We keep getting the same request from the works brigades and small fire services that buy from our catalogue: a tracked robot with a water cannon that goes in where a crew can't. The operator stands off with a radio remote and needs to see the scene, the heat and any gas, with cameras raised to at least 1.5 m. It's fed by two 65 mm hoses with GB 12514.3 snap couplings. I want about 80 L/s with 12 bar at the couplings, a throw of 60 m or more, and everything from straight jet to fog. Aim 40° to each side, and from 15° below level to 80° up, without tipping or sliding on wet concrete. The nozzle must also carry our 3 kg foam tube, and the robot should wet itself down near the fire.

It should do 1 m/s, drag its charged hoses with a 3 kN pull, climb a 200 mm step and wade 350 mm of water. It has to pass a 1.1 m opening and fit our trailer: 2.2 m long with couplings on, 1.2 m high when stowed, under 750 kg. Two hours on a charge at an average of 2.2 kW, on 48 V so our chargers fit, and IP65. A bursting battery cell must not throw flame out. If the robot dies inside, a crew must be able to winch it out from either end with 15 kN.

We'll build 100 a year. Works cost should stay under €40,000, so go easy on special tooling and on extra parts. Processes and suppliers are up to you.

The designer's answer:

### The recoil sizes the robot

Of the 12 bar at the couplings I expect about 5 to be lost in the waterway (an estimate, to be tested). The remaining 7 bar gives a jet of 37 m/s and a recoil of 80 kg/s × 37 m/s = 3.0 kN. I add a fifth for surges, so the pieces must bear 3.6 kN.

For stability I take 630 kg, or 6,180 N, the light end of my estimates, since weight is what holds the robot down. Its centre should lie about 542 mm ahead of the last road wheel, which rights the robot with 3,350 N m. The jet leaves through the tilt axis, 785 mm up.

- **Level:** 3.6 kN × 0.785 m = 2,830 N m, a margin of 1.19.
- **18° down:** the lever grows to 0.99 m and the moment to 3,580 N m. The robot would tip.

So the flow must fall before the nozzle comes down to level.

### Choices at the limits

| Question | Taken | Rejected | Why it loses |
|---|---|---|---|
| Recoil below 15° up | throttle in the main | ballast in the bow | a margin of 1.5 lacks 2,020 N m; over 1.15 m that is 180 kg, which breaks the 750 kg limit |
| Main pipe | DN80, bore 77.9 | DN65, bore 62.7 | velocity head rises from 1.4 to 3.4 bar, and the losses with it |
| Camera mast | two stages of 403 mm | one stage | lens at 953 + 403 = 1,356 mm, too low |
| Pan and tilt | self-locking worms | planetary gears with brakes | two more brakes, with wiring, against the cost aim |
| Hull | welded steel plate | welded aluminium | dearer, and it gives away righting weight |

### Water from two hoses to one jet

The inlets meet in a cast wye. Their axes start only 104 mm apart, as wide as one coupling's guard ring, so they splay by 9°. They droop by 13° toward the ground. Each has a check valve.

The main runs forward under an open tray to the riser. A bought DN80 butterfly valve sits in it. Turned 40°, it should cut the recoil to about 0.52, or 1.9 kN, which gives a margin of 1.8 at 18° down (to be tested). The cannon's own control board holds the tilt at 15° up until the valve reports turned. If power or signal fails, a capacitor turns it. It never shuts the main.

At full flow, a level jet in a surge would fall short of the 1.5 I want against tipping and need a grip of 3.6 / 6.18 = 0.58, where handbooks give rubber on wet concrete 0.45 to 0.75. So full flow starts at 15° up, which leaves a margin of 3,350 / (3,600 × 0.55) = 1.7 and needs friction of 3.48 / (6.18 + 0.93) = 0.49. The price is a shorter throw below that, at about 58 L/s; I must ask the buyer whether that will do.

At the nozzle, the ring between a 74 mm lip and a 66 mm baffle sets the flow: π × 70 × 9.85 = 2,170 mm², and 2,170 mm² × 37 m/s = 80 L/s. A sliding sleeve shapes jet or fog. Its O-rings seal on one diameter, so pressure doesn't push it.

### Keeping recoil out of the gears

The jet's line crosses both the pan and tilt axes, so recoil puts no torque on either worm. The pan bearings, 46 mm apart, do take its moment: 3.6 kN × 156 / 46 = 12.2 kN on the upper one, against about 19 kN static. Both swivels share their wheel, case, cover, bearings and motor, which keeps the part count down.

| Axis | Needed | Available |
|---|---|---|
| Tracks | 3 kN pull | 2 × 220 N m / 0.105 m = 4.2 kN; grip allows 2.8 to 4.6 kN on wet concrete |
| Tilt | about 34 N m (nozzle 7 kg at 0.2 m, foam tube 3 kg at about 0.7 m) | 80 N m |
| Pan | seal and bearing friction, not yet worked out | 80 N m |
| Throttle | about 35 N m, estimated | 50 N m |
| Nozzle sleeve | O-ring friction, to be measured | 500 N |
| Mast | about 10 kg, 6 of them at double speed: 160 N | 800 N |

### Tracks, wheels and drives

Each side has five sprung double wheels on cranked arms. The front arm leads, which keeps its pivot clear of the track's ramp. The end springs have thicker wire because they also bear track tension.

Each 3 kW motor gives 9.5 N m through a 25:1 right-angle reducer rated at 330 N m. Eleven teeth at 60 mm pitch and 120 rpm make 1.3 m/s. At the 440 N m peak the belt pulls 4.2 kN. Its overhang puts 4.2 × 132 / 71 = 7.8 kN on the outer bearing, a 6208 with about 19 kN static, before track tension.

The bow slopes at 44° from just ahead of the front wheel, so that a step's edge passes beneath it.

### Battery, cables and sealing

The 48 V, 100 Ah pack lies in the front bay, where its weight opposes the recoil. Its steel box is sized for 10 bar from a burst cell: 1 MPa × 424 × 302 mm is 128 kN, or 8 kN on each of 16 M8 lid screws. A flame-arresting breather vents it.

Cables cross pan and tilt in open loops, and a spiral cord feeds the mast. Harnesses unplug at the hull lid and the tray. The hull's lids have flat gaskets, and the drive shafts have lip seals and O-rings.

### What is made, and how

At 100 a year, plate work and turning carry most of the robot. Special tooling is limited to tyres, a few castings and the mast's extrusions.

| Family | Material | Process and what it asks |
|---|---|---|
| Hull walls, deck, lids | S235, 6 to 10 mm | laser, brake; flat pieces and straight bends, welded |
| Swing arms with their hubs and wheel axles | S355 | laser, turned; seats masked from paint |
| Road wheels; tyres | S235; CR rubber | turned from both ends; moulded |
| Sprockets; their shafts | 450 HB wear steel; 42CrMo4 | laser; turned, keyed |
| Cover | DC01, 2 mm | laser, brake, welded |
| Wye, monitor elbows and loop | stainless 304 | investment cast; even walls |
| Swivel spindles | stainless 304 | turned; seats finished after welding |
| Worm cases, nozzle barrel and sleeve, inlet bodies | 6061 | milled or turned |
| Mast tubes; guides | 6063; acetal | extruded; milled |
| Battery box | S355 walls and flange, S235 floor and lid | cut, welded, joint ground |

Motors, reducers, tracks, dampers, bearings, the throttle valve, cameras, radios and sensors are bought.

### Assembly and service

Weld and paint the hull, then fit arms with their wheels, the drives and the tracks. Electrics go in from above; the motor drivers come up on a belly hatch. Then follow manifold, cover, inlets, mast and the bench-tested monitor. The battery comes out under a lift-off front bonnet, and hand holes reach the fuse block and controller.

### Check against the brief

| Target | Verdict |
|---|---|
| 80 L/s at 12 bar, 60 m throw | to be tested; expect 78 L/s from 15° up, as the open throttle valve takes about 2%, and about 75 m at 30° up; the 58 L/s lower down is still open |
| Jet to fog; wetting itself down | to be tested; 30 mm sleeve stroke, eight 3 mm jets |
| Aim | met: 45° each way for 40°, −18° to 90° for −15° to 80° |
| No tipping | holds by calculation; worst margin 1.7, at 15° up in a surge, and about 1.8 aimed 45° aside; to be tested |
| No sliding on wet concrete | not shown: at 15° up a surge needs 0.49; the tracks' grip is to be tested, and if it is only 0.45, full flow must start at 21° up |
| 3 kg foam tube | to be tested; takes 34 of 80 N m, but its fit on the fog ring is unproven until the buyer gives its socket's size |
| 1 m/s, 3 kN pull | speed met, 1.3 m/s; pull to be tested, as 3 kN needs a grip of 0.49; with less, the tread must change |
| 200 mm step | to be tested; needs friction of about 0.5 |
| 350 mm wading, IP65 | to be tested; deck at 380 mm |
| Two 65 mm couplings | met, bought to GB 12514.3 |
| Size | met: about 1.93 m long of 2.2, 0.96 wide of 1.1, 1.02 high of 1.2 |
| Under 750 kg | a tally of the pieces gives about 674 kg; to be weighed |
| Scene, heat and gas; cameras at 1.5 m | met: two infrared cameras, a thermal camera and a gas sensor at 1.76 m |
| Radio remote | to be tested; radios are aboard, the operator's unit is still to be chosen |
| 2 h at 2.2 kW, 48 V | 4.8 kWh / 2.2 kW = 2.2 h, but only by emptying the pack; it must grow unless its maker assures 4.4 kWh when aged and cold; the chargers' plug and voltage are to be matched with the buyer; to be tested |
| No flame from a burst cell | to be tested |
| 15 kN winching | to be tested; rings rated 20 kN, welds to be proof-loaded |
| €40,000 | not costed; shared swivels, worms without brakes and plate work serve it |

Three trade-offs remain. Operators must ease the pump on ground slicker than wet concrete. The track brakes have no hand release, so a dead robot is dragged on locked tracks. Even at a friction of 1 that takes 6.6 of the 15 kN on the level, but rubble may call for a release. Changing a drive motor means removing monitor, mast, inlets, cover, manifold, rear lid and control box; a longer belly hatch could spare that.

design.py (build123d, millimetres) builds the pieces and their assembly, and ends with product, the parts list, where each made piece names the folder of its shop programs. Its other words: bodies: what moves as one, the first standing still; joins: how the copies of a body hold; joints: a tree, each at 0 in the pose drawn; stops: copies that meet at the end of a range; loops: pins that close a linkage; couples: gears, screws, belts and cables; springs: their two ends; cables: drawn only; order: each copy with the way it comes from, and how far; show: about six seconds of the product at work; bends: pressed aside as the other moves; yearly: how many are made in a year; spec: the ratings, loads, sizes and flows of such a product; drives: what moves each axis; tools: tool points with their payload. Part 1 of 5:

FILE: design.py
"""Tracked firefighting robot with an electric water monitor and a lifting sensor mast. x is its right, y is ahead."""

from contextlib import contextmanager
from math import acos, atan, atan2, cos, degrees, dist, hypot, pi, radians, sin, sqrt, tan

from build123d import *


UP, DOWN, RIGHT, LEFT, AHEAD, BACK = (0, 0, 1), (0, 0, -1), (1, 0, 0), (-1, 0, 0), (0, 1, 0), (0, -1, 0)
SIDES = {"right": 1, "left": -1}
CUT = Mode.SUBTRACT
STANDING, HANGING = (Align.CENTER, Align.CENTER, Align.MIN), (Align.CENTER, Align.CENTER, Align.MAX)

# Threads: ISO metric, and ISO 228 pipe threads G 1/4, G 1/2 and G 2 1/2
G14, G12, G212 = 13.16, 20.96, 75.18
PITCH = {3: 0.5, 4: 0.7, 5: 0.8, 6: 1, 8: 1.25, 10: 1.5, 12: 1.75, 16: 2, G14: 1.337, G12: 1.814, G212: 2.309}
FINE = 1.5  # glands and panel units

# Hull; places on its side are (y, z)
HULL_X, SIDE_T, BELLY_T, BELLY_R, DECK_T, BULKHEAD_T = 305, 10, 6, 8, 10, 6
FLOOR_Z, DECK_Z, STERN_Y, BOW_Y = 140, 380, -740, 756
INSIDE_X, UNDER_DECK_Z = HULL_X - SIDE_T, DECK_Z - DECK_T
FOREFOOT_Y = 610  # the bow's slope clears the edge of a 220 step that presses the tracks' ramps in
HULL_LINE = [(-668, UNDER_DECK_Z), (STERN_Y, 305), (STERN_Y, 185), (-690, FLOOR_Z), (FOREFOOT_Y, FLOOR_Z), (BOW_Y, 280), (BOW_Y, UNDER_DECK_Z)]
BULKHEAD_Y, CABLE_WAY = (-20, 270), (200, 262)
HATCH_X, HATCHES = 262, {"rear": (-635, -65), "front": (325, 720), "belly": (-555, -335)}
LIDS = ("rear", "front")
LID_T, LID_LAP, LID_SCREW_LAP, GASKET_T = 8, 24, 12, 2
LID_Z = DECK_Z + GASKET_T + LID_T
DISTRIBUTORS, DISTRIBUTOR_SCREWS, HULL_VENT = {"rear": (-170, -500), "front": (0, 560)}, 140, (0, 400)
RAIL_T, RAIL_L, RAIL_HOLES, BATTERY_FOOT_X = 12, 516, (180, 245), 246
RAILS = {"drivers": (-530, -360), "control": (-255, -105), "battery": (373, 583)}
RAIL_Z = FLOOR_Z + BELLY_T + RAIL_T
BELLY_HATCH_Z = FLOOR_Z - GASKET_T
TOW_Z, BOW_TOW_Z, BACKING_T, SOCKET_X, SOCKET_SCREWS, SOCKET_FLANGE_T = 262, 335, 3, 165, 33, 4
STERN_DOUBLER, BOW_BEAM = (100, 90, 20, 17), (570, 74, 25, 10)  # width, height, thickness, and the ring's height over the middle
HANDLE_X, HANDLE_T, HANDLE_SCREWS = 140, 4, (60, 32)

# Running gear; turned pieces are measured outward from the hull's side
TRACK_X, TRACK_W, TRACK_PITCH, CARCASS, TREAD, GUIDE_H = 390, 150, 60, 12, 12, 16
TRACK_OUT = TRACK_X - HULL_X
WHEEL_D, RIM_D, WHEEL_W, TYRE_W, ROLLER_D = 120, 104, 100, 26, 64
ROLLING_R = WHEEL_D / 2 - 0.5  # the tyres flatten under the weight
WHEEL_Z = CARCASS + TREAD + ROLLING_R
WHEEL_Y = (-553, -301, -49, 203, 500)
SPROCKET, IDLER, ROLLERS = (-652, 240), (712, 316), ((-205, 347), (365, 350))  # the idler stands where 57 links are taut
SPROCKET_TEETH, SPROCKET_R, SPROCKET_T, SPROCKET_BOLTS = 11, 99, 12, 46
WHEEL_BEARINGS, ROLLER_BEARINGS = (-44, 8), (-46, 26)  # from the track's middle
WHEEL_CAP_R, ROLLER_CAP_R = 30, 21
WHEEL_WAIST, IDLER_WAIST, IDLER_SEAL = 56, 78, (45, 62, 7)  # the road wheel's waist passes the sprocket's teeth
IDLER_BEARINGS, IDLER_BEARING_AT = ((35, 62, 18), (25, 47, 15)), (-37, 8)  # taper rollers 32007 and 32005
PIVOT, HORN, STRUT_LENGTH = (115, 91), (40, 86), 165  # from the wheel's centre, with the robot's weight on it
ARM_WAYS, STRUT_LEANS = (1, 1, 1, 1, -1), (22, 22, 22, 22, 0)  # the front arm leads, which keeps its pivot away from the track's ramp
ARM_OUT, ARM_T, HUB_END, STRUT_OUT, EYE_W = 5, 12, 45, 31, 16
PIVOT_D, PIVOT_SLEEVE_D, PIVOT_BUSH_D, BUSH_FLANGE, PIVOT_SPIGOT, HUB_SPIGOT = 25, 30, 34, (42, 2), 32, 42
PIVOT_ROOT, PIVOT_END, STRUT_PIN_D, STRUT_SPIGOT = ARM_OUT - BUSH_FLANGE[1], HUB_END + BUSH_FLANGE[1] + 0.2, 18, 20
PIVOT_WASHER_T, WHEEL_WASHER_T = 5, 6
SPRING_SEAT, SPRING_LENGTH, SPRING_SAG, SPRING_MEAN_D, SPRING_SEAT_D = 24, 118, 15, 44, 54  # the weight shortens each spring by its sag
SPRING_WIRES, HEAVY_STATIONS = {"Suspension spring": 8, "Heavy spring": 8.5}, (1, 5)  # the end wheels bear the track's tension too
BUMP_STROKE, DROOP_STROKE, DAMPER_D, ROD_D, ROD_NECK, ROD_SHANK, ROD_COLLAR = 17, 12, 32, 12, 14, 20, (24, 20)
BUFFER_SEAT, BUFFER_T, BUFFER_CUP, ROD_GUIDE, REBOUND_T, PISTON_D = 33, 15, 10, 12, 6, 26
DAMPER_MOUTH = BUFFER_SEAT + BUFFER_CUP + BUMP_STROKE
REBOUND_AT = DAMPER_MOUTH + ROD_GUIDE + DROOP_STROKE
SLIDER_TAIL, SLIDER_HALF, SLIDER_T, SLIDER_SLACK, SLIDER_TAKE_UP, IDLER_SPIGOT = -120, 50, 15, 15, 10, 45
SLIDER_SCREWS = [(y, z) for z in (-24, 24) for y in (-94, -68)]
POSTS = [(y, 272) for y in (-414, -205, 132, 310)]
PLATE_X, PLATE_T = 470, 5
PLATE_LINE = [(-795, 308, 62), (-562, 87, 45), (-165, 149, 80), (212, 161, 80), (592, 120, 42), (791, 355, 60)]
HOUSING_IN, HOUSING_OUT, HOUSING_BOLTS, SEAL_CAP_BOLTS = -80, 45, 65, 45
CAP_RING, CAP_RING_AT, CAP_GROOVE_W, HOUSING_MOUTH, HOUSING_LEAD_IN = (76, 2.5), -4, 3.4, 81.4, 2  # the seal cap's O-ring, and the cone that it enters by
DRIVE_BEARINGS, DRIVE_BEARING_W, SHAFT_START, SHAFT_END, HUB_START, SLEEVE_RING_AT = (-55, 15), (16, 18), -74, 116, 53, 38
DRIVE_KEY, DRIVE_KEY_AT, HUB_KEYWAY = (12, 8, 56), 85, 23.3
END_WASHER = (13, 60, 12)  # stiff enough for the full preload of its M12 bolt
REDUCER_SHAFT, REDUCER_KEY, SHAFT_KEYWAY, SHAFT_KEYWAY_L = 32, (10, 8, 50), 19.3, 52
MOTOR_IN, MOTOR_FACE, MOTOR_BOLTS, MOTOR_LENGTH, REDUCTION = 128, 85, 72.5, 270, 25

# Cover
COVER_X, COVER_T, COVER_R, HEM_Z, EAVE = 307, 2, 2, 366, 15
WALL_Z, RIM_Z, TRAY_Z, SKIRT_Z, TRAY_X = 514, 600, 538, 505, 425
HOODS = {"rear": (-680, -455, -432), "front": (760, 570, 547)}  # y of the end wall, the ridge and the tray's wall
RIDGE_Z = {"rear": RIM_Z, "front": 590}  # the front ridge clears the lowered nozzle
RIM_LINE = [(COVER_X + 1.5, -446), (TRAY_X, -318), (TRAY_X, 450), (COVER_X + 1.5, 560)]
WINDOW_Y, WINDOW_PITCH, WINDOW_Z = -225, 125, 545
WINDOW = [(-29, 0, 3), (29, 0, 3), (29, 15, 5), (0, 52, 7), (-29, 15, 5)]
DIAMOND_Y, DIAMOND_PITCH, DIAMOND_Z, DIAMONDS = -597, 92, 468, 15
COVER_SCREWS = [(-630, 390), (-267, 420), (259, 420), (664, 420)]
HEM_SCREWS = [(x, DECK_Z - DECK_T / 2) for x in (-290, -91, 91, 290)]
EARTH_SCREWS = [(s * 296, 486) for s in (-1, 1)]
ANTENNA, ANTENNA_Z = (270, -648), 548
BEACON, BEACON_Y, BEACON_STEM, PLUG, KEY_SWITCH = (268, 470), -730, 16, (130, 494), (135, 458)
LAMP, SONAR, BOW_CAMERA = (230, 450), (115, 450), (0, 450)
SIDE_CAMERA, STOP_BUTTON, MONITOR_PLUG, CAMERA_PLUG = (372, 330), (-200, -340), (-70, -30), (275, 240)
BONNET_X, BONNET_Y, BONNET_LAP = 294, 292, 12  # the opening over the battery's lid
BONNET_SCREWS = [(x, BONNET_Y - BONNET_LAP) for x in (-280, -150, 150, 280)]
TRAY_PLUGS = [MONITOR_PLUG, CAMERA_PLUG, (-CAMERA_PLUG[0], CAMERA_PLUG[1])]
NAMEPLATES = {"deck": (226, 52), "rim": (260, 52), "socket": (34, 20)}
DISPLAY, DISPLAY_AT, DISPLAY_SCREWS = (122, 130), 112, (136, 116)

# Waterway; an inlet is measured outward from its mouth on the wye
MAIN_Z, MAIN_D, MAIN_BORE, MAIN_BEND = 476, 88.9, 77.9, 76  # DN80 schedule 40
PIPE_D, PIPE_BORE, LOOP_BORE, VANE_R, VANE_T = 78, 66, 70, 34, 3  # bores and guide vanes
WYE_Y, WYE_NECK, WYE_KNEE, WYE_STUB = -490, 40, (52, -125), 16
SPLAY, DROOP = 9, 13
PIPE_FOOT_Y, PIPE_FOOT_SCREWS, DRAIN_Y = -410, [(-60, 35), (-88, 35)], -300
GUARD_AT, VALVE_AT, GUIDE_AT, SEAT_AT, COUPLING_AT, TRANSMITTER_AT, VALVE_LIFT = (104, 400), 178, 226, 342, 392, 262, 22
VALVE_END, SPIDER_T, SPIDER_D, SPIDER_PORTS, GUIDE_T, GAUGE_AT = 370, 12, 72.5, 66, 24, 286
VALVE_SPRING_D, VALVE_SPRING_WIRE, VALVE_SPRING_AT, VALVE_SPRING_LENGTH = 19, 1.4, GUIDE_AT + GUIDE_T, 46
VALVE_NUT_D, VALVE_NECK = 88, 212
LOCK_RING_T, NOSE_D, NOSE_RING_AT = 10, 70, VALVE_AT + 27
DRIP_AT = 333
PEDESTAL_Z, PEDESTAL_W, PEDESTAL_L, PEDESTAL_T = 535, 250, 230, 8
PEDESTAL_SCREWS = [(x, y) for x in (-105, -72, 72, 105) for y in BULKHEAD_Y]
FLANGE_D, FLANGE_BOLTS, RISER_T, BASE_T, RISER_SCREWS = 200, 80, 25, 20, (140, 100)  # DN80 PN16
BASE_Z, STUD_END = PEDESTAL_Z + RISER_T + GASKET_T, 18

# Monitor; a swivel is measured along the flow from the middle of its worm wheel
PAN_Y, PAN_Z, LOOP_Z, ELBOW_R, LOOP_R, LOOP_RISE, TILT_X, ELEVATION = 125, 652, 750, 44, 63, 16, 94, 14
TILT_Y, TILT_Z = PAN_Y + 2 * LOOP_R * cos(radians(LOOP_RISE)), LOOP_Z + 2 * LOOP_R * sin(radians(LOOP_RISE))
SWIVEL_D, CASE_BORE, CASE_HALF, SWIVEL_FACE, SWIVEL_MOUTH, SWIVEL_NECK = 134, 112, 29, 36, -50, 110
RACE, RACE_AT, SWIVEL_SEAL_AT, WEEP_D, ACCESS_D = (75, 105, 16), 15, -44, 2.5, 10  # bearings 61915
RACE_END = RACE_AT + RACE[2]
SWIVEL_BOLTS = [(61.5 * cos(radians(a)), 61.5 * sin(radians(a))) for a in range(55, 306, 50)]
RANGES = {"pan": [-45, 45], "tilt": [-18 - ELEVATION, 90 - ELEVATION]}
RAIN_SEAL_AT, STOP_T, STOP_HALF, STOP_MARGIN = 35.5, 12, 55, 8  # the last two are angles
WORM_MODULE, WORM_D, WORM_TEETH, WORM_HALF, WHEEL_FACE, WHEEL_KEYWAY = 2, 24, 52, 18, 16, 40.2
WORM_AT, WORM_LEAD = (WORM_D + WORM_MODULE * WORM_TEETH) / 2, pi * WORM_MODULE
WORM_ANGLE, BACKLASH = degrees(atan(WORM_MODULE / WORM_D)), 0.2
BOSS_HALF, BOSS_SCREWS, WORM_BEARING_AT, KNOB_AT = 62, 46, 48, 72
WORM_CAP_T, WORM_SEAL, WORM_SEAL_AT, BOSS_RECESS = 6, (10, 26, 7), -3, (37.4, 1.5)  # the recess takes an O-ring under cap and motor
STALK_Z, PAD_X, PAD_SCREWS = 800, -50, (717, 733)
WING_TURN = 30  # the sprinkler valve's wing points this far behind the left, clear of the raised nozzle's camera
SPRAY_JETS, SPRAY_D, SPRAY_AT, SPRAY_CAP_AT, SPRAY_TOP, SPRAY_ANGLE = 8, 3, 83, 86, 97, 120
JUNCTION, JUNCTION_AT, JUNCTION_SCREWS = (150, 110, 50), (244, 750), (136, 96)
JUNCTION_FEET, JUNCTION_GLANDS, JUNCTION_GLAND_Z = (60, 40), (-33, -11, 11, 33), 30
JUNCTION_PLUG_X, JUNCTION_PLUGS = 24, (-30, -10, 10, 30)  # angled headers that face the glands
JUNCTION_FLOOR, JUNCTION_WALL, REBATE, BRACKET_T = 13, 7, (4, 2), 5
BOARD, BOARD_HOLES, BOARD_T, SPACER_H = (120, 80), (110, 70), 1.6, 10

# Recoil throttle in the main, measured along its stem from the main's axis
THROTTLE_L, THROTTLE_RING, THROTTLE_DISC, THROTTLE_TURN = 210, (100, 28), (76, 12), 40
THROTTLE_Y = PAN_Y - MAIN_BEND - THROTTLE_L / 2
THROTTLE_STEM, THROTTLE_NECK, THROTTLE_FOOT, THROTTLE_TOP = 18, 26, -62, 140
ISO_FLANGE, ISO_RECESS, ISO_SQUARE, ISO_BOLTS, ISO_THREAD = (65, 7), (35, 3), (14, 15), 25, 12  # ISO 5211 F05
THROTTLE_CASE, THROTTLE_CASE_AT, THROTTLE_OUTPUT = (150, 80, 120), 42, (28, 25)
THROTTLE_PLUG, THROTTLE_PLUG_AT = (15, 24), 85

# Nozzle, measured along the jet from the tilt axis
NIPPLE_END, BARREL, BARREL_D, BARREL_BORE, SLEEVE, FOG_RING = 99, (70, 380), 76, 64, (266, 392), (352, 400)
COLLARS, COLLAR_T, COLLAR_BORE, ACTUATOR_DROP, SLEEVE_STROKE = (204, 310), 12, 84, 66, 30
COLLAR_SEAT, COLLAR_GROOVE, NIPPLE_THREAD = COLLAR_BORE - 0.1, COLLAR_BORE - 4, (BARREL[0] + 4, NIPPLE_END - 7)
FOG_D, FOG_THREAD, FOG_TEETH, FOG_FLUTES = 110, 96, 16, 57.5
SLEEVE_THROAT, TIP, TIP_THREAD, TIP_LIP, SLEEVE_RINGS = 86, (366, 390), 72, 74, (372, 380)
BAFFLE_AT, BAFFLE_RIM, BAFFLE_D, STEM_D = 386, 399, 66, 20
JET_CAMERA, JET_CAMERA_AT = (42, 84), 54

# Mast
MAST, MAST_TUBES, MAST_WALL = (125, -320), {"outer": (100, 160), "middle": (80, 140), "inner": (60, 120)}, 4
MAST_BEVELS = {"outer": 20, "middle": 14, "inner": 8}
MAST_FOOT, MAST_FOOT_SCREWS = (150, 220, 10), (126, 200)
MAST_Z = LID_Z + MAST_FOOT[2]
SKID_T, CARRIAGE_T, GUIDE_LIP, GUIDE_DEPTH, BLOCK_LIP, BLOCK_T = 20, 16, 6, 24, 12, 32
MAST_FIT, MAST_PLAY = 0.8, 1  # what is fixed in, and what slides on, precision tube to EN 12020-2
WIPER_T, WIPER_GROOVE, WIPER_Z, WIPER_LIP, WIPER_W = 1, 1.2, 4, 3, 6.5  # lip and width are measured from the sliding tube
NUT_POCKET, SCREW_POCKET, NUT_CLIP, SCREW_CLIP = (36.98, 12), (27.98, 12), (39, 1.6), (29.4, 1.3)  # N7 bores, DIN 472 grooves
NUT_BEARING_AT, SCREW_BEARING_AT = NUT_POCKET[1] - 7, CARRIAGE_T - SCREW_POCKET[1]
CARRIAGE_Z, BLOCK_Z = MAST_Z + SKID_T, MAST_Z + SKID_T + CARRIAGE_T
TUBE_ENDS = {"outer": (MAST_Z, 900), "middle": (CARRIAGE_Z, 908), "inner": (BLOCK_Z + BLOCK_LIP, 916)}
TUBE_SCREW_Y, SKID_SCREWS = 32, (58, 106)
LIFT_MODULE, LIFT_TEETH, LIFT_LEAD, STAGE_STROKE, LIFT_MOTOR_L = 1.5, 25, 4, 403, 135
LIFT_AT = LIFT_MODULE * LIFT_TEETH
HEAD, HEAD_FLOOR_T, HEAD_WALL, HEAD_CHAMFER, HEAD_SCREWS, HEAD_EYE_Z = (200, 186, 60), 12, 5, 14, (160, 146), 25
HEAD_EYES, CAMERA_PEG, CAMERA_PEG_D = (-45, 45), (22, 0), 4  # the peg keeps each camera upright
HEAD_WINDOW, HEAD_COVER_SCREWS = (136, 124), [(x, y) for x in (-78, 78) for y in (-48, 0, 48)]

# Boxes in the hull
BOX_PLATE_T, BOX_T, BOX_FLANGE = 6, 2, 20
CONTROL_BOX = (420, 204, 110)
BATTERY, BATTERY_SCREWS, BATTERY_EAR_T, TERMINAL_ROOM = (420, 255, 172), (396, 231), 6, 45
BATTERY_WALL, BATTERY_PLATE_T, BATTERY_FLANGE, BATTERY_FLANGE_T, WELD_STEP = 8, 15, 25, 11.5, 4
BATTERY_ROOM, BATTERY_AT = (BATTERY[0] + 4, BATTERY[1] + 2 + TERMINAL_ROOM, BATTERY[2] + 4), Pos(0, 1 - TERMINAL_ROOM / 2)
CHIN, CHIN_R = 40, 20  # the battery box's front wall is bent in by this at 45 degrees, over the bow's slope
WALL_SCREWS = {"end": (-210, -105, 0, 105, 210), "side": (-100, 0, 100)}
BATTERY_PORTS, PORT_Z = {"minus": (165, 25), "plus": (100, 25), "charge": (35, 20), "breather": (-158, 20)}, 140  # x and thread, in the front wall
PORT_STEM, PORT_BOOT = 16, (19, 26)  # an insulating boot covers each connector's stud and lug
LEDGE, LEDGE_X, LEAD_Y = (170, 40, 60), -95, BATTERY[1] / 2 + 24  # on the pack's front
PACK_FUSES, PACK_FUSE_SCREWS, PACK_FUSE_H = {"Charge fuse": (-135, LEAD_Y, LEDGE[2]), "Pack fuse": (-55, LEAD_Y, LEDGE[2])}, 64, 30
CONNECTOR, CONNECTOR_OUTLET, FEED_THROUGH, FEED_OUTLET, FEED_TAIL = (32, 38), 26, (22, 40), 32, 38  # angled plugs: diameter and height, and where the cable leaves
DRIVER_H, DISTRIBUTOR_H = 60, 24
UNITS = {"board": (-125, -40), "converter": (-135, 50), "contactor": (150, -55), "fuse": (140, 35), "data radio": (5, -45), "video radio": (0, 45)}
UNIT_SCREWS = {"converter": 110, "contactor": 100, "fuse": 110, "data radio": 110, "video radio": 110}
UNIT_HEIGHTS = {"board": SPACER_H + BOARD_T, "converter": 35, "contactor": 50, "fuse": 35, "data radio": 28, "video radio": 28}
BOARD_PLUGS = {"supply": (-22, 30), "coil": (22, -30), "data radio": (50, -6), "video radio": (21, 31), "left bus": (-45, -20),
               "rear harness": (0, -20), "right bus": (45, -20), "front harness": (-45, 22), "monitor": (0, 22), "head": (46, 22), "lift": (50, 8)}
BOX_Y, BOX_Z, BATTERY_Z = {"control": sum(RAILS["control"]) / 2, "battery": 503}, RAIL_Z + BOX_PLATE_T, RAIL_Z + BATTERY_PLATE_T
ROOF_GLANDS = {"right plus": (180, -68), "left plus": (140, -68), "right minus": (180, -32), "left minus": (140, -32),
               "right bus": (-80, 38), "left bus": (-170, 38), "rear harness": (-125, 38), "front harness": (-170, 74),
               "monitor": (-125, 74), "head": (-80, 74), "data aerial": (-25, -45), "video aerial": (-30, 45)}
HAND_HOLES = [(x, BOX_Y["control"] + y) for x, y in ((-135, -44), (135, 40))]  # over the board and the fuses, through roof, lid and tray
HAND_HOLE, BOX_WINDOW, HAND_LAP, HAND_SCREW_LAP, HAND_LID_T, CLINCH_HOLE = (146, 104), (126, 84), 15, 8, 6, 6.4
HATCH_STEP = HAND_LAP + 3  # each hatch, with its screws, lies within the opening above it
LID_LEADS = {lead: ROOF_GLANDS[lead] for lead in ("rear harness", "front harness", "monitor", "head")}
LID_LEADS |= {"data aerial": (-110, -135), "video aerial": (245, 30)}  # clear of the main, each beside one of the tray's hand holes
POWER_GLANDS = {"plus": (140, 80), "minus": (180, 80)}  # x and height in the control box's front wall


# ---------------------------------------------------------------- sketches and features


def at(x=0, y=0, z=0, way=UP, side=None):
    """A place whose z axis points along way, and its x axis along side."""
    return Plane((x, y, z), x_dir=side or (AHEAD if abs(tuple(way)[0]) == 1 else RIGHT), z_dir=way).location


def grid(length, width):
    return [(a * length / 2, b * width / 2) for a, b in ((-1, -1), (1, -1), (1, 1), (-1, 1))]


def ring(radius, count, start=0):
    return [(radius * cos(radians(start + 360 * k / count)), radius * sin(radians(start + 360 * k / count))) for k in range(count)]


def outline(points, plane=Plane.XY):
    """A polygon; a third number rounds that corner."""
    with BuildSketch() as sketch:
        with BuildLine():
            Polyline(*[p[:2] for p in points], close=True)
        make_face()
        for x, y, radius in (p for p in points if len(p) == 3):
            fillet(sketch.vertices().sort_by_distance((x, y, 0))[0], radius)
    face = sketch.face()
    return plane * (face if face.normal_at().Z > 0 else -face)


def turned(*points):
    """Half the section of a round piece, from (diameter, z); a third number chamfers that corner."""
    spots, corners = [Vector(p[0] / 2, p[1]) for p in points], []
    for k, (point, spot) in enumerate(zip(points, spots)):
        neighbours = (spots[k - 1], spots[(k + 1) % len(spots)])
        corners += [spot + (n - spot).normalized() * point[2] for n in neighbours] if len(point) == 3 else [spot]
    return outline([(c.X, c.Y) for c in corners], Plane.XZ)


def grooved(diameter, root, z, width):
    """The corners of a groove whose middle is at z."""
    return (diameter, z - width / 2), (root, z - width / 2), (root, z + width / 2), (diameter, z + width / 2)


def beside(line, gap):
    """The polyline that runs gap to the left of line."""
    ways = [(Vector(b) - Vector(a)).normalized() for a, b in zip(line, line[1:])]
    lefts = [Vector(-w.Y, w.X) for w in (ways[0], *ways, ways[-1])]
    return [tuple(Vector(p) + (a + b) * (gap / (1 + a.dot(b))))[:2] for p, a, b in zip(line, lefts, lefts[1:])]


def folded(line, thickness, radius, plane):
    """The section of a sheet that lies to the left of line, bent at each corner with this inside radius."""
    face, back = list(line), beside(line, thickness)
    for k in range(1, len(line) - 1):
        to_left = (Vector(line[k]) - Vector(line[k - 1])).cross(Vector(line[k + 1]) - Vector(line[k])).Z > 0
        face[k] = (*face[k], radius + thickness * to_left)
        back[k] = (*back[k], radius + thickness * (not to_left))
    return outline(face + back[::-1], plane)


def wrap(circles, more=0):
    """The closed line that lies taut round circles (x, y, radius), listed anticlockwise."""
    pairs = list(zip(circles, circles[1:] + circles[:1]))
    normals = [atan2(b[1] - a[1], b[0] - a[0]) - acos((a[2] - b[2]) / dist(a[:2], b[:2])) for a, b in pairs]

    def rim(circle, angle):
        return circle[0] + (circle[2] + more) * cos(angle), circle[1] + (circle[2] + more) * sin(angle)

    edges = []
    for (a, b), before, after in zip(pairs, normals[-1:] + normals, normals):
        edges.append(Edge.make_three_point_arc(rim(a, before), rim(a, before + (after - before) % (2 * pi) / 2), rim(a, after)))
        edges.append(Edge.make_line(rim(a, after), rim(b, after)))
    return Wire(edges)


def involute(module, teeth, first=0, shift=0):
    """A gear's outline at 20 degrees of pressure angle, with a tooth at the angle first; shift moves the cutter outward."""
    pitch_r = module * teeth / 2
    base, root, tip = pitch_r * cos(radians(20)), pitch_r - 1.25 * module + shift, pitch_r + module + min(shift, module / 2)

    def point(radius, tooth, flank):
        pressure, thickness = acos(min(base / radius, 1)), pi * module / 2 - BACKLASH + 2 * shift * tan(radians(20))
        half = thickness / (2 * pitch_r) + tan(radians(20)) - radians(20) - tan(pressure) + pressure
        angle = radians(first) + 2 * pi * tooth / teeth + flank * half
        return radius * cos(angle), radius * sin(angle)

    edges = []
    for k in range(teeth):
        edges.append(Edge.make_three_point_arc(*[point(r, k, -1) for r in (root, pitch_r + shift / 2, tip)]))
        edges.append(Edge.make_line(point(tip, k, -1), point(tip, k, 1)))
        edges.append(Edge.make_three_point_arc(*[point(r, k, 1) for r in (tip, pitch_r + shift / 2, root)]))
        edges.append(Edge.make_line(point(root, k, 1), point(root, k + 1, -1)))
    return Face(Wire(edges))


def holes(spots, diameter, depth, face=Location()):
    """Plain holes, or tapped through holes, that go depth into a face at spots (x, y)."""
    with Locations(*[face * Pos(*spot) for spot in spots]):
        Cylinder(diameter / 2, depth, align=HANGING, mode=CUT)


def bored(spot, diameter, depth, face):
    """A fitting bore with a lead-in of 0.5."""
    holes([spot], diameter, depth, face)
    with Locations(face * Pos(*spot)):
        Cone(diameter / 2, diameter / 2 + 0.5, 0.5, align=HANGING, mode=CUT)


def drilled(spots, diameter, depth, face=Location()):
    """Blind holes that end in the drill's point."""
    holes(spots, diameter, depth, face)
    with Locations(*[face * Pos(*spot, -depth) for spot in spots]):
        Cone(0, diameter / 2, 0.3 * diameter, align=HANGING, mode=CUT)


def tapped(spots, size, depth, face=Location()):
    """Blind tapped holes, drilled three pitches deeper than the thread."""
    drilled(spots, round(size - PITCH[size] + 0.01, 1), depth + 3 * PITCH[size], face)
    holes(spots, size, depth, face)


def hexagon(flats, low, high, mode=Mode.ADD):
    extrude(outline(ring(flats / 2 / cos(pi / 6), 6), Plane.XY.offset(low)), high - low, mode=mode)


def spanner_flats(flats, low, high, count=6):
    """Flats, milled on a round piece."""
    with BuildSketch(Plane.XY.offset(low)) as waste:
        Circle(flats)
        RegularPolygon(flats / 2, count, major_radius=False, mode=CUT)
    extrude(waste.sketch, high - low, mode=CUT)


def keyseat(width, length, floor, z):
    """A round-ended seat on the +x side of a shaft."""
    with BuildSketch(Plane((floor, 0, z), x_dir=UP, z_dir=RIGHT)) as seat:
        SlotOverall(length, width)
    extrude(seat.sketch, width, mode=CUT)


CENTRE = [(0, 0)]


# ---------------------------------------------------------------- hull


def stations(offset):
    """The place (y, z) that lies at this offset from each road wheel, toward its arm's pivot."""
    return [(y + way * offset[0], WHEEL_Z + offset[1]) for y, way in zip(WHEEL_Y, ARM_WAYS)]


def strut_tops():
    return [(y - STRUT_LENGTH * sin(radians(lean)), z + STRUT_LENGTH * cos(radians(lean))) for (y, z), lean in zip(stations(HORN), STRUT_LEANS)]


def lid_screws(hatch):
    start, end = HATCHES[hatch][0] - LID_SCREW_LAP, HATCHES[hatch][1] + LID_SCREW_LAP
    gaps, x = round((end - start) / 150), HATCH_X + LID_SCREW_LAP
    along = [(s * x, start + (end - start) * k / gaps) for s in (-1, 1) for k in range(gaps + 1)]
    return along + [(s * x / 2, y) for s in (-1, 0, 1) for y in (start, end)]


def hatch_outline(hatch, lap):
    (start, end), x = HATCHES[hatch], HATCH_X + lap
    return outline([(-x, start - lap, 15), (x, start - lap, 15), (x, end + lap, 15), (-x, end + lap, 15)])


def hand_outline(more):
    return outline([(*p, 7) for p in grid(HAND_HOLE[0] + 2 * more, HAND_HOLE[1] + 2 * more)])


def hand_screws(more=0):
    return grid(*[size + 2 * (more + HAND_SCREW_LAP) for size in HAND_HOLE])


def hand_holes(screw_hole, thickness, more=0, face=Location()):
    """Both hand holes, more larger than those in the lid, with the holes for their hatches' screws"""
    for centre in HAND_HOLES:
        extrude(face * Pos(*centre) * hand_outline(more), -thickness, mode=CUT)
        holes(hand_screws(more), screw_hole, thickness, face * Pos(*centre))


def make_hatch(thickness, more=0):
    with BuildPart() as hatch:
        extrude(hand_outline(more + HAND_LAP), -thickness)
        holes(hand_screws(more), 6, thickness)
    return hatch.part


def make_box_hatch():
    """A finger lifts it out through the lid's hand hole"""
    with BuildPart() as hatch:
        add(make_hatch(BOX_T, -HATCH_STEP))
        holes(CENTRE, 22, BOX_T)
    return hatch.part


def make_hatch_gasket():
    with BuildPart() as gasket:
        add(make_hatch(GASKET_T))
        extrude(hand_outline(0), -GASKET_T, mode=CUT)
    return gasket.part


def stern_slope():
    """The middle of the hull's upper rear slope, looking out."""
    (top_y, top_z), (low_y, low_z) = HULL_LINE[:2]
    return at(0, (top_y + low_y) / 2 - 4, (top_z + low_z) / 2 - 4 * (top_z - low_z) / (top_y - low_y), (0, low_z - top_z, top_y - low_y))


def make_hull_side():
    with BuildPart() as side:
        extrude(outline([HULL_LINE[0], *[(*p, BELLY_R + BELLY_T) for p in HULL_LINE[1:-1]], HULL_LINE[-1]]), -SIDE_T)
        holes(stations(PIVOT), PIVOT_SPIGOT + 0.3, SIDE_T)
        holes(strut_tops(), STRUT_SPIGOT + 0.3, SIDE_T)
        holes(ROLLERS, 24.3, SIDE_T)
        holes(POSTS, 16.3, SIDE_T)
        holes([SPROCKET], 100.3, SIDE_T)
        holes(ring(HOUSING_BOLTS, 4), 11, SIDE_T, Pos(*SPROCKET))
        holes(ring(HOUSING_BOLTS, 4, 45), 9, SIDE_T, Pos(*SPROCKET))
        holes(SLIDER_SCREWS, 11, SIDE_T, Pos(*IDLER))
    return side.part


def make_belly():
    with BuildPart() as belly:
        extrude(folded(HULL_LINE, BELLY_T, BELLY_R, Plane.YZ), INSIDE_X, both=True)
        holes(CENTRE, 16.5, BELLY_T, at(0, STERN_Y, TOW_Z, BACK))
        holes(CENTRE, 16.5, BELLY_T, at(0, BOW_Y, BOW_TOW_Z, AHEAD))
        holes([(SOCKET_X, 0)], 25.5, BELLY_T, stern_slope())
        holes(ring(SOCKET_SCREWS, 4, 45), 4, BELLY_T, stern_slope() * Pos(SOCKET_X))
        extrude(Pos(0, 0, FLOOR_Z) * hatch_outline("belly", 0), BELLY_T, mode=CUT)
        holes(lid_screws("belly"), 9, BELLY_T, Pos(0, 0, FLOOR_Z + BELLY_T))
    return belly.part


def make_hatch_frame():
    """Welded all round on the belly's opening, and tapped for the hatch"""
    with BuildPart() as frame:
        extrude(hatch_outline("belly", LID_LAP), -RAIL_T)
        extrude(hatch_outline("belly", 0), -RAIL_T, mode=CUT)
        holes(lid_screws("belly"), 8, RAIL_T)
    return frame.part


def make_belly_hatch():
    """Both motor drivers come down with it, and it lays the motors and their leads bare, with nothing above the deck disturbed"""
    with BuildPart() as hatch:
        extrude(hatch_outline("belly", LID_LAP), -BELLY_T)
        with Locations(*[at(x, y, -BELLY_T, DOWN) for x, y in lid_screws("belly")]):
            CounterSinkHole(4.5, 9, BELLY_T, 90)
    return hatch.part


def make_deck():
    start, end = HOODS["rear"][0] + COVER_T, HOODS["front"][0] - COVER_T
    with BuildPart() as deck:
        with Locations((0, (start + end) / 2)):
            Box(2 * HULL_X, end - start, DECK_T, align=HANGING)
        for hatch in LIDS:
            extrude(hatch_outline(hatch, 0), -DECK_T, mode=CUT)
            holes(lid_screws(hatch), 8, DECK_T)
        holes(PEDESTAL_SCREWS, 10, DECK_T)
        for edge in (at(0, start, 0, BACK), at(0, end, 0, AHEAD, LEFT)):
            tapped([(x, z - DECK_Z) for x, z in HEM_SCREWS], 4, 10, edge)
    return deck.part


def make_bulkhead():
    """Its corners clear the hull's welds, and two notches the pedestal's screws"""
    low, x = FLOOR_Z + BELLY_T, INSIDE_X
    half = [(x - 12, low), (x, low + 12), (x, UNDER_DECK_Z - 12), (x - 12, UNDER_DECK_Z),
            (125, UNDER_DECK_Z), (125, UNDER_DECK_Z - 12, 5), (52, UNDER_DECK_Z - 12, 5), (52, UNDER_DECK_Z)]
    with BuildPart() as bulkhead:
        extrude(outline(half + [(-p[0], *p[1:]) for p in reversed(half)]), -BULKHEAD_T)
        with BuildSketch(), Locations(*[(s * CABLE_WAY[0], CABLE_WAY[1]) for s in (-1, 1)]):
            SlotCenterToCenter(80, 80)
        extrude(amount=-BULKHEAD_T, mode=CUT)
    return bulkhead.part


def make_floor_rail(screws=RAIL_HOLES, size=6):
    with BuildPart() as rail:
        Box(RAIL_L, 30, RAIL_T, align=HANGING)
        holes([(s * x, 0) for s in (-1, 1) for x in screws], size, RAIL_T)
    return rail.part


def make_battery_rail():
    return make_floor_rail([BATTERY_FOOT_X], 10)


def make_towing_plate(width, height, thickness, rise):
    """Welded all round inside the hull's wall, and tapped for a towing ring"""
    with BuildPart() as plate:
        extrude(outline([(x, y - rise, 10) for x, y in grid(width, height)]), -thickness)
        holes(CENTRE, 16, thickness)
    return plate.part


def make_cover_lug():
    """Welded on either way up, so that its hole stands 10 or 40 above the deck"""
    with BuildPart() as lug:
        with Locations((0, 15)):
            Box(30, 50, 8, align=HANGING)
        holes(CENTRE, 6, 8)
    return lug.part


def hatch_plate(hatch, thickness):
    extrude(hatch_outline(hatch, LID_LAP), -thickness)
    holes(lid_screws(hatch), 9, thickness)


def make_rear_lid():
    with BuildPart() as lid:
        hatch_plate("rear", LID_T)
        holes(grid(*MAST_FOOT_SCREWS), 8, LID_T, Pos(*MAST))
        holes(PIPE_FOOT_SCREWS, 8, LID_T, Pos(0, PIPE_FOOT_Y))
        holes(LID_LEADS.values(), 20, LID_T, Pos(0, BOX_Y["control"]))
        holes(ring(DISTRIBUTOR_SCREWS / 2, 2), 4, LID_T, Pos(*DISTRIBUTORS["rear"]))
        hand_holes(5, LID_T)
    return lid.part


def handle_places(lid):
    return [lid * at(s * HANDLE_X, side=(0, s, 0)) for s in (-1, 1)]


FRONT_LID_MIDDLE = Pos(0, sum(HATCHES["front"]) / 2)


def make_front_lid():
    with BuildPart() as lid:
        hatch_plate("front", LID_T)
        for place in handle_places(FRONT_LID_MIDDLE):
            holes(grid(*HANDLE_SCREWS), 6, LID_T, place)
        holes(ring(DISTRIBUTOR_SCREWS / 2, 2), 4, LID_T, Pos(*DISTRIBUTORS["front"]))
        holes([HULL_VENT], 20, LID_T)
    return lid.part


def make_lid_gasket(hatch):
    with BuildPart() as gasket:
        hatch_plate(hatch, GASKET_T)
        extrude(hatch_outline(hatch, 0), -GASKET_T, mode=CUT)
    return gasket.part


def make_towing_ring():
    """A bolt-on lashing point with its ring hanging down."""
    with BuildPart() as point:
        revolve(turned((0, -30), (16, -30, 1), (16, 0), (40, 0), (40, 6), (30, 8), (30, 28, 4), (0, 28)))
        with BuildLine(Plane.XY.offset(16)) as path:
            FilletPolyline((-21, 0), (21, 0), (21, -56), (-21, -56), radius=17, close=True)
        with BuildSketch(Plane((0, 0, 16), z_dir=RIGHT)):
            Circle(6)
        sweep(path=path.line)
    return point.part


def make_lifting_handle():
    """Its bail takes a hand or a hoist's hook, and lies folded flat"""
    with BuildPart() as handle:
        extrude(outline([(*p, 6) for p in grid(80, 48)]), HANDLE_T)
        with Locations((0, 0, 2)):
            Box(60, 14, 12, align=STANDING)
        with BuildLine(Plane.XY.offset(8.5)) as path:
            FilletPolyline((-58, 0), (58, 0), (58, -56), (-58, -56), radius=14, close=True)
        with BuildSketch(Plane((0, 0, 8.5), z_dir=RIGHT)):
            Circle(4)
        sweep(path=path.line)
        holes(grid(*HANDLE_SCREWS), 6.6, HANDLE_T, Pos(0, 0, HANDLE_T))
    return handle.part


# ---------------------------------------------------------------- suspension and wheels


def screwed_end(size, shoulder, end):
    """The corners of a threaded end with its relief, from a shoulder up to the end."""
    root, relief = size - 1.5 * PITCH[size], shoulder + 2 * PITCH[size]
    return (root, shoulder), (root, relief), (size, relief + 0.75 * PITCH[size]), (size, end, 0.75 * PITCH[size]), (0, end)


def make_pivot_pin():
    """Its seat ends short of its sleeve, so that the nut clamps the sleeve against the collar."""
    seat, shoulder = PIVOT_D - 0.04, PIVOT_END - 1
    with BuildPart() as pin:
        revolve(turned((0, -SIDE_T), (PIVOT_SPIGOT, -SIDE_T, 1), (PIVOT_SPIGOT, 0), (48, 0), (48, PIVOT_ROOT), (seat, PIVOT_ROOT, 0.8), (seat, shoulder, 0.5),
                       (16.8, shoulder), (16.8, shoulder + 3), *screwed_end(16, shoulder + 3, shoulder + 27)))
    return pin.part


def make_pivot_sleeve():
    """The journal on which the bushes rock; it is changed with them"""
    with BuildPart() as sleeve:
        revolve(turned((PIVOT_D, PIVOT_ROOT, 1), (PIVOT_SLEEVE_D - 0.05, PIVOT_ROOT, 0.3), (PIVOT_SLEEVE_D - 0.05, PIVOT_END, 0.3), (PIVOT_D, PIVOT_END, 0.3)))
    return sleeve.part


def make_strut_pin(start, seat):
    """The pin of a damper's eye, with a groove for an E-clip; its spigot reaches from start to seat."""
    eye, clip, journal = STRUT_OUT - EYE_W / 2 - 0.3, STRUT_OUT + EYE_W / 2 + 0.3, STRUT_PIN_D - 0.05
    with BuildPart() as pin:
        revolve(turned((0, start), (STRUT_SPIGOT, start, 1), (STRUT_SPIGOT, seat), (26, seat), (26, eye), (journal, eye), (journal, clip), (12, clip),
                       (12, clip + 1.35), (journal, clip + 1.35), (journal, clip + 4.5, 0.8), (0, clip + 4.5)))
    return pin.part


def make_upper_strut_pin():
    return make_strut_pin(-SIDE_T, 0)


def make_lower_strut_pin():
    return make_strut_pin(ARM_OUT, ARM_OUT + ARM_T)


def make_swing_arm():
    """A hollow between horn and pivot clears the spring's seat; turned over, it is the front station's leading arm."""
    with BuildPart() as arm:
        with BuildSketch() as plan:
            add(Face(wrap([(0, 0, 24), (*PIVOT, 30)])))
            add(Face(wrap([(0, 0, 22), (PIVOT[0] / 2, PIVOT[1] / 2, 22), (*HORN, 17)])))
            fillet(plan.vertices().sort_by_distance((HORN[0] + 22, HORN[1] - 3, 0))[0], 10)
        extrude(amount=ARM_T, dir=DOWN)
        holes(CENTRE, 24.3, ARM_T)
        holes([PIVOT], HUB_SPIGOT + 0.3, ARM_T)
        holes([HORN], STRUT_SPIGOT + 0.3, ARM_T)
    return arm.part


def make_arm_hub():
    with BuildPart() as hub:
        revolve(turned((PIVOT_BUSH_D, ARM_OUT, 0.5), (HUB_SPIGOT, ARM_OUT, 0.3), (HUB_SPIGOT, ARM_OUT + ARM_T), (50, ARM_OUT + ARM_T), (50, HUB_END, 1),
                       (PIVOT_BUSH_D, HUB_END, 0.5)))
    return hub.part


def make_pivot_bush():
    with BuildPart() as bush:
        revolve(turned((PIVOT_SLEEVE_D, -14), (PIVOT_BUSH_D, -14, 0.5), (PIVOT_BUSH_D, 0), (BUSH_FLANGE[0], 0), BUSH_FLANGE, (PIVOT_SLEEVE_D, BUSH_FLANGE[1], 0.5)))
    return bush.part


def axle_end(shoulder):
    return (12.8, shoulder), (12.8, shoulder + 2), *screwed_end(12, shoulder + 2, shoulder + 24)


def make_wheel_axle():
    inboard, outboard = [TRACK_OUT + z for z in WHEEL_BEARINGS]
    collar, shoulder = ARM_OUT + ARM_T, outboard + 14.2
    with BuildPart() as axle:
        revolve(turned((0, ARM_OUT), (24, ARM_OUT, 1), (24, collar), (31, collar), (31, inboard), (25, inboard), (25, outboard - 1, 1),
                       (20, outboard - 1), (20, shoulder, 0.5), *axle_end(shoulder)))
    return axle.part

def make_idler_axle():
    """It bears 40 kN, the blow of a wall at full speed. It ends short of the outer cone, so that the nut sets the bearings' play"""
    (inboard, outboard), land = [TRACK_OUT + z for z in IDLER_BEARING_AT], IDLER_SEAL[0]
    (large, _, _), (small, _, width) = IDLER_BEARINGS
    shoulder = outboard + width - 1
    with BuildPart() as axle:
        revolve(turned((0, 6), (IDLER_SPIGOT, 6, 1), (IDLER_SPIGOT, SLIDER_T), (64, SLIDER_T), (64, SLIDER_T + 10), (land, SLIDER_T + 19),
                       (land, inboard, 1), (large, inboard, 0.8), (large, outboard - 8), (small, outboard - 1), (small, shoulder, 0.5), *axle_end(shoulder)))
    return axle.part


def make_wheel(waist, seat, inner, outer):
    """Two dished rims that straddle the track's guide lugs, on a hub with a seat (N7) for a bearing at each end; inner and outer are their shoulders."""
    edge, gap, face = WHEEL_W / 2, WHEEL_W / 2 - TYRE_W, WHEEL_W / 2 - 4
    with BuildPart() as wheel:
        revolve(turned((seat - 0.02, -face, 0.5), (84, -face), (92, -edge), (RIM_D, -edge, 1), (RIM_D, -gap), (waist, -gap), (waist, gap), (RIM_D, gap),
                       (RIM_D, edge, 1), (92, edge), (84, face), (46.98, face, 0.5), (46.98, outer), (41, outer), (41, outer - 5), (seat - 6, inner + 5),
                       (seat - 6, inner), (seat - 0.02, inner)))
        tapped(ring(WHEEL_CAP_R, 6), 4, 9, Pos(0, 0, face))
    return wheel.part


def make_road_wheel():
    """For a 6005 bearing inboard and a 6204 outboard."""
    return make_wheel(WHEEL_WAIST, 47, WHEEL_BEARINGS[0] + 12, WHEEL_BEARINGS[1])


def make_idler_wheel():
    _, outside, width = IDLER_BEARINGS[0]
    return make_wheel(IDLER_WAIST, outside, IDLER_BEARING_AT[0] + width, IDLER_BEARING_AT[1])


def make_tyre():
    with BuildPart() as tyre:
        revolve(turned((RIM_D, 0), (WHEEL_D, 0, 2), (WHEEL_D, TYRE_W, 2), (RIM_D, TYRE_W)))
    return tyre.part


def make_wheel_cap():
    with BuildPart() as cap:
        revolve(turned((0, 3), (40, 3), (40, -3), (46.9, -3, 0.5), (46.9, 0), (72, 0), (72, 4, 1), (48, 4), (44, 7), (0, 7)))
        holes(ring(WHEEL_CAP_R, 6), 4.5, 4, Pos(0, 0, 4))
    return cap.part


def make_roller_axle():
    seat, end = TRACK_OUT + ROLLER_BEARINGS[0], TRACK_OUT + ROLLER_BEARINGS[1] + 9.3
    with BuildPart() as axle:
        revolve(turned((0, -SIDE_T), (24, -SIDE_T, 1), (24, 0), (30, 0), (30, seat - 9, 2), (20, seat - 9), (20, seat), (15, seat), (15, end, 0.5), (0, end)))
        tapped(CENTRE, 6, 13, Pos(0, 0, end))
    return axle.part


def make_top_roller():
    edge, gap, inner, outer, seat = WHEEL_W / 2, 22.5, ROLLER_BEARINGS[0] + 9, ROLLER_BEARINGS[1], 31.98  # 32 N7, for two 6002 bearings
    with BuildPart() as roller:
        revolve(turned((seat, -edge, 0.5), (ROLLER_D, -edge, 2), (ROLLER_D, -gap), (30, -gap), (30, gap), (ROLLER_D, gap), (ROLLER_D, edge, 2),
                       (seat, edge, 0.5), (seat, outer), (26, outer), (26, outer - 1), (17, outer - 1), (17, inner + 1), (26, inner + 1), (26, inner), (seat, inner)))
        tapped(ring(ROLLER_CAP_R, 4), 4, 10, Pos(0, 0, edge))
    return roller.part


def make_roller_cap():
    with BuildPart() as cap:
        Cylinder(27, 4, align=HANGING)
        holes(ring(ROLLER_CAP_R, 4), 4.5, 4)
    return cap.part


def damper_eye(z):
    with Locations(at(0, 0, z, RIGHT)):
        Cylinder(14, EYE_W)
        Cylinder(STRUT_PIN_D / 2, EYE_W, mode=CUT)


def make_damper_rod():
    """The spring passes over its eye and over the cup, whose rim stops the body when the bump stop is squeezed by a third"""
    rim, piston = BUFFER_SEAT + BUFFER_CUP, REBOUND_AT + REBOUND_T
    with BuildPart() as rod:
        revolve(turned((0, 8), (ROD_NECK, 8), (ROD_NECK, 15), (ROD_COLLAR[0], 15), ROD_COLLAR, (ROD_NECK, ROD_COLLAR[1]), (ROD_NECK, BUFFER_SEAT - 4),
                       (DAMPER_D, BUFFER_SEAT - 4, 1), (DAMPER_D, rim), (DAMPER_D - 4, rim), (DAMPER_D - 4, BUFFER_SEAT), (ROD_D, BUFFER_SEAT),
                       (ROD_D, piston), (PISTON_D, piston), (PISTON_D, piston + 8), (0, piston + 8)))
        with BuildSketch(Plane.XY.offset(ROD_COLLAR[1])):
            SlotOverall(ROD_SHANK, ROD_NECK)
        extrude(amount=BUFFER_SEAT - 4 - ROD_COLLAR[1])
        damper_eye(0)
    return rod.part


def make_damper_body():
    guide, seat = DAMPER_MOUTH + ROD_GUIDE, SPRING_SEAT + SPRING_LENGTH
    with BuildPart() as body:
        revolve(turned((0, seat - 4), (PISTON_D + 0.1, seat - 4), (PISTON_D + 0.1, guide), (ROD_D + 0.1, guide), (ROD_D + 0.1, DAMPER_MOUTH),
                       (DAMPER_D, DAMPER_MOUTH, 0.3), (DAMPER_D, seat - 6), (34.5, seat - 4), (34.5, seat), (SPRING_SEAT_D, seat), (SPRING_SEAT_D, seat + 4),
                       (ROD_NECK, seat + 4), (ROD_NECK, STRUT_LENGTH - 8), (0, STRUT_LENGTH - 8)))
        damper_eye(STRUT_LENGTH)
    return body.part


def make_spring_seat():
    """With the spring held back, its slot slips over the rod's flat shank; the spring then presses its recess onto the rod's collar"""
    (collar, top), under, slot = ROD_COLLAR, SPRING_SEAT - 6, ROD_NECK + 0.5
    with BuildPart() as seat:
        revolve(turned((slot, top), (collar + 0.3, top), (collar + 0.3, under, 0.3), (SPRING_SEAT_D, under, 1), (SPRING_SEAT_D, SPRING_SEAT),
                       (34.5, SPRING_SEAT), (34.5, SPRING_SEAT + 2.5, 0.5), (slot, SPRING_SEAT + 2.5)))
        with BuildSketch(), Locations(((SPRING_SEAT_D - ROD_SHANK - 0.5) / 2, 0)):
            SlotOverall(SPRING_SEAT_D, slot)
        extrude(amount=2 * SPRING_SEAT, mode=CUT)
    return seat.part


def make_washer(bore, outside, thickness):
    with BuildPart() as washer:
        Cylinder(outside / 2, thickness, align=STANDING)
        Hole(bore / 2)
    return washer.part


def make_suspension_spring(wire):
    """The room that its coils take"""
    return make_washer(SPRING_MEAN_D - wire, SPRING_MEAN_D + wire, SPRING_LENGTH)


def slider_blank():
    return outline([(SLIDER_TAIL, -SLIDER_HALF, 5), (42, -SLIDER_HALF, 40), (42, SLIDER_HALF, 40), (SLIDER_TAIL, SLIDER_HALF, 5)])


def make_idler_slider():
    """Its slots let it go back to slacken the track, and forward to take up stretch."""
    with BuildPart() as slider:
        extrude(slider_blank(), -SLIDER_T)
        with BuildSketch():
            for (rear, z), (front, _) in zip(SLIDER_SCREWS[::2], SLIDER_SCREWS[1::2]):
                start, end = rear - SLIDER_TAKE_UP, front + SLIDER_SLACK
                with Locations(((start + end) / 2, z)):
                    SlotCenterToCenter(end - start, 11)
        extrude(amount=-SLIDER_T, mode=CUT)
        holes(CENTRE, IDLER_SPIGOT + 0.1, SLIDER_T)
    return slider.part


def make_tensioner_pad():
    """Welded all round inside the hull's side; it takes the slider's bolts and spreads a blow on the idler"""
    with BuildPart() as pad:
        extrude(outline([(y + SLIDER_TAIL / 2 - 10, z, 10) for y, z in grid(130, 88)]), -ARM_T)
        holes(SLIDER_SCREWS, 10, ARM_T)
    return pad.part


def make_jack_lug():
    with BuildPart() as lug:
        Box(24, 70, 12, align=HANGING)
        holes(CENTRE, 12, 12)
    return lug.part


def make_plate_post():
    end = PLATE_X - HULL_X
    with BuildPart() as post:
        revolve(turned((0, -SIDE_T), (16, -SIDE_T, 1), (16, 0), (28, 0), (28, end, 1), (0, end)))
        tapped(CENTRE, 8, 16, Pos(0, 0, end))
    return post.part


def make_side_plate():
    with BuildPart() as plate:
        extrude(outline(PLATE_LINE), -PLATE_T)
        holes(POSTS, 9, PLATE_T)
    return plate.part


# ---------------------------------------------------------------- tracks and their drives


def track_line(depth):
    """The track's run at this depth under its inner face; it starts where it meets the sprocket."""
    ground = [(y, WHEEL_Z, ROLLING_R) for y in (WHEEL_Y[0], WHEEL_Y[-1])]
    return wrap([(*SPROCKET, SPROCKET_R), *ground, (*IDLER, WHEEL_D / 2), *[(*p, ROLLER_D / 2) for p in reversed(ROLLERS)]], depth)


def track_links(phase):
    """A place on the cords for each link: x runs along the track, y points inward."""
    line = track_line(CARCASS / 2)
    count = round(line.length / TRACK_PITCH)
    return [at(*line.position_at((k + phase) / count), side=line.tangent_at((k + phase) / count)) for k in range(count)]


def make_track():
    """A rubber belt with staggered tread blocks, a window for each sprocket tooth and pairs of guide lugs."""
    guide = [(-13, 0), (13, 0), (13, CARCASS / 2 + 2), (6, CARCASS / 2 + GUIDE_H), (-6, CARCASS / 2 + GUIDE_H), (-13, CARCASS / 2 + 2)]
    block = [(-12, 10), (18, 10), (18, 34), (12, 46), (12, TRACK_W / 2), (-20, TRACK_W / 2), (-20, 42), (-12, 30)]
    with BuildPart() as blocks:
        for s in (-1, 1):
            extrude(outline([(x + s * TRACK_PITCH / 4, s * z) for x, z in block], Plane.XZ), CARCASS / 2 + TREAD + 1)
    with BuildPart() as guides:
        for z in (-21, 9):
            extrude(outline(guide, Plane.XY.offset(z)), 12)
    with BuildPart() as track:
        extrude(Face(track_line(CARCASS), [track_line(0)]), TRACK_W / 2, both=True)
        for s, tread in zip((-1, 1), blocks.solids().sort_by(Axis.Z)):
            with Locations(*track_links(0.5 + s / 4)):
                add(Pos(-s * TRACK_PITCH / 4) * tread)
        extrude(Face(track_line(CARCASS + TREAD + 20), [track_line(CARCASS + TREAD)]), TRACK_W, both=True, mode=CUT)
        with Locations(*track_links(0.5)):
            add(guides.part)
        with Locations(*track_links(0)):
            Box(32, 2 * CARCASS, 16, mode=CUT)
    return track.part


def make_sprocket():
    tooth = outline([(SPROCKET_R - 5, -13), (SPROCKET_R + 3, -13), (SPROCKET_R + 15, -6, 3), (SPROCKET_R + 15, 6, 3), (SPROCKET_R + 3, 13), (SPROCKET_R - 5, 13)])
    with BuildPart() as sprocket:
        with BuildSketch():
            Circle(SPROCKET_R)
            with PolarLocations(0, SPROCKET_TEETH):
                add(tooth)
        extrude(amount=-SPROCKET_T)
        holes(CENTRE, 64.3, SPROCKET_T)
        holes(ring(SPROCKET_BOLTS, 6), 11, SPROCKET_T)
        holes(ring(76, SPROCKET_TEETH), 22, SPROCKET_T)
    return sprocket.part


def make_sprocket_hub():
    """It clamps the seal's sleeve against the outer bearing"""
    seat, end = TRACK_OUT - SPROCKET_T / 2, SHAFT_END + 1
    with BuildPart() as hub:
        revolve(turned((40, HUB_START, 0.5), (64, HUB_START, 1), (64, seat - 14), (112, seat - 14, 1), (112, seat, 1), (64, seat), (64, end, 1), (40, end, 0.5)))
        holes(ring(SPROCKET_BOLTS, 6), 10, 14, Pos(0, 0, seat))
        Box(HUB_KEYWAY, DRIVE_KEY[0], 2 * end, align=(Align.MIN, Align.CENTER, Align.MIN), mode=CUT)  # DIN 6885 keyway
    return hub.part


def make_end_washer():
    bore, outside, thickness = END_WASHER
    with BuildPart() as washer:
        revolve(turned((bore, 0), (outside, 0, 1), (outside, thickness, 1), (bore, thickness)))
    return washer.part


def make_seal_sleeve():
    """The lip seal runs on it, and an O-ring seals it to the shaft"""
    start = DRIVE_BEARINGS[1] + DRIVE_BEARING_W[1]
    with BuildPart() as sleeve:
        revolve(turned((40, HUB_START, 0.5), (50, HUB_START, 1), (50, start, 1), (40, start, 0.5), *grooved(40, 43, SLEEVE_RING_AT, 2.7)))
    return sleeve.part


def make_sprocket_shaft():
    """The keyway for the reducer runs out into a recess."""
    start, inner, outer = SHAFT_START, DRIVE_BEARINGS[0] + DRIVE_BEARING_W[0], DRIVE_BEARINGS[1]
    recess, slip = start + SHAFT_KEYWAY_L + 3, outer + DRIVE_BEARING_W[1]
    with BuildPart() as shaft:
        revolve(turned((0, recess + 6), (REDUCER_SHAFT, recess + 6), *grooved(REDUCER_SHAFT, 41, recess, 6)[::-1], (REDUCER_SHAFT, start, 0.5), (50, start, 1),
                       (50, inner), (57, inner), (57, outer - 8, 2), (48, outer - 8), (48, outer), (40, outer), (40, slip), (39.96, slip),
                       (39.96, SHAFT_END, 1), (0, SHAFT_END)))
        tapped(CENTRE, 12, 26, Pos(0, 0, SHAFT_END))
        keyseat(DRIVE_KEY[0], DRIVE_KEY[2], 15, DRIVE_KEY_AT)
        with Locations((0, 0, start)):
            Box(SHAFT_KEYWAY, REDUCER_KEY[0], SHAFT_KEYWAY_L + 1, align=(Align.MIN, Align.CENTER, Align.MIN), mode=CUT)  # DIN 6885 keyway
    return shaft.part


def make_drive_housing():
    with BuildPart() as housing:
        revolve(turned((110, HOUSING_IN, 0.5), (150, HOUSING_IN, 1), (150, -SIDE_T, 1), (100, -SIDE_T), (100, HOUSING_OUT, 1), (HOUSING_MOUTH, HOUSING_OUT),
                       (80, HOUSING_OUT - HOUSING_LEAD_IN), (80, DRIVE_BEARINGS[0]), (72, DRIVE_BEARINGS[0]), (72, HOUSING_IN + 5), (110, HOUSING_IN + 5)))
        tapped(ring(HOUSING_BOLTS, 4), 10, 20, Pos(0, 0, -SIDE_T))
        holes(ring(HOUSING_BOLTS, 4, 45), 9, -HOUSING_IN)
        tapped(ring(SEAL_CAP_BOLTS, 4), 5, 12, Pos(0, 0, HOUSING_OUT))
    return housing.part


def make_bearing_spacer():
    return make_washer(72, 79.8, DRIVE_BEARINGS[1] - DRIVE_BEARINGS[0] - DRIVE_BEARING_W[0])


def make_seal_cap():
    """It holds the lip seal, and an O-ring on its spigot seals it in the housing, which lies under water when the robot wades"""
    bearing = DRIVE_BEARINGS[1] + DRIVE_BEARING_W[1] + 0.2 - HOUSING_OUT
    with BuildPart() as cap:
        revolve(turned((72, bearing), (79.95, bearing, 0.5), *grooved(79.95, CAP_RING[0], CAP_RING_AT, CAP_GROOVE_W), (79.95, 0),
                       (100, 0), (100, 6, 1), (52, 6), (52, 3), (65, 3), (65, -7, 0.5), (72, -7)))
        holes(ring(SEAL_CAP_BOLTS, 4), 5.5, 6, Pos(0, 0, 6))
    return cap.part


MOTOR_SEAT = at(MOTOR_FACE, 0, -MOTOR_IN, RIGHT)  # on the reducer


def make_reducer_case():
    with BuildPart() as case:
        extrude(outline([(*p, 24) for p in grid(120, 120)]), -12)
        revolve(turned((0, -72), (110, -72), (110, -12), (109.96, 0), (109.96, 4, 0.5), (0, 4)))
        extrude(outline([(*p, 8) for p in grid(114, 114)], Plane.XY.offset(-MOTOR_IN)), 57, both=True)
        with Locations(MOTOR_SEAT):
            Box(130, 130, MOTOR_FACE - 57, align=HANGING)
        holes(ring(HOUSING_BOLTS, 4, 45), 8, 12)
        holes(CENTRE, 40.1, MOTOR_IN + 24, Pos(0, 0, 4))
        holes(CENTRE, 32.1, MOTOR_FACE, MOTOR_SEAT)
        holes(CENTRE, 110, 6, MOTOR_SEAT)
        holes(ring(MOTOR_BOLTS, 4, 45), 10, 22, MOTOR_SEAT)
    return case.part
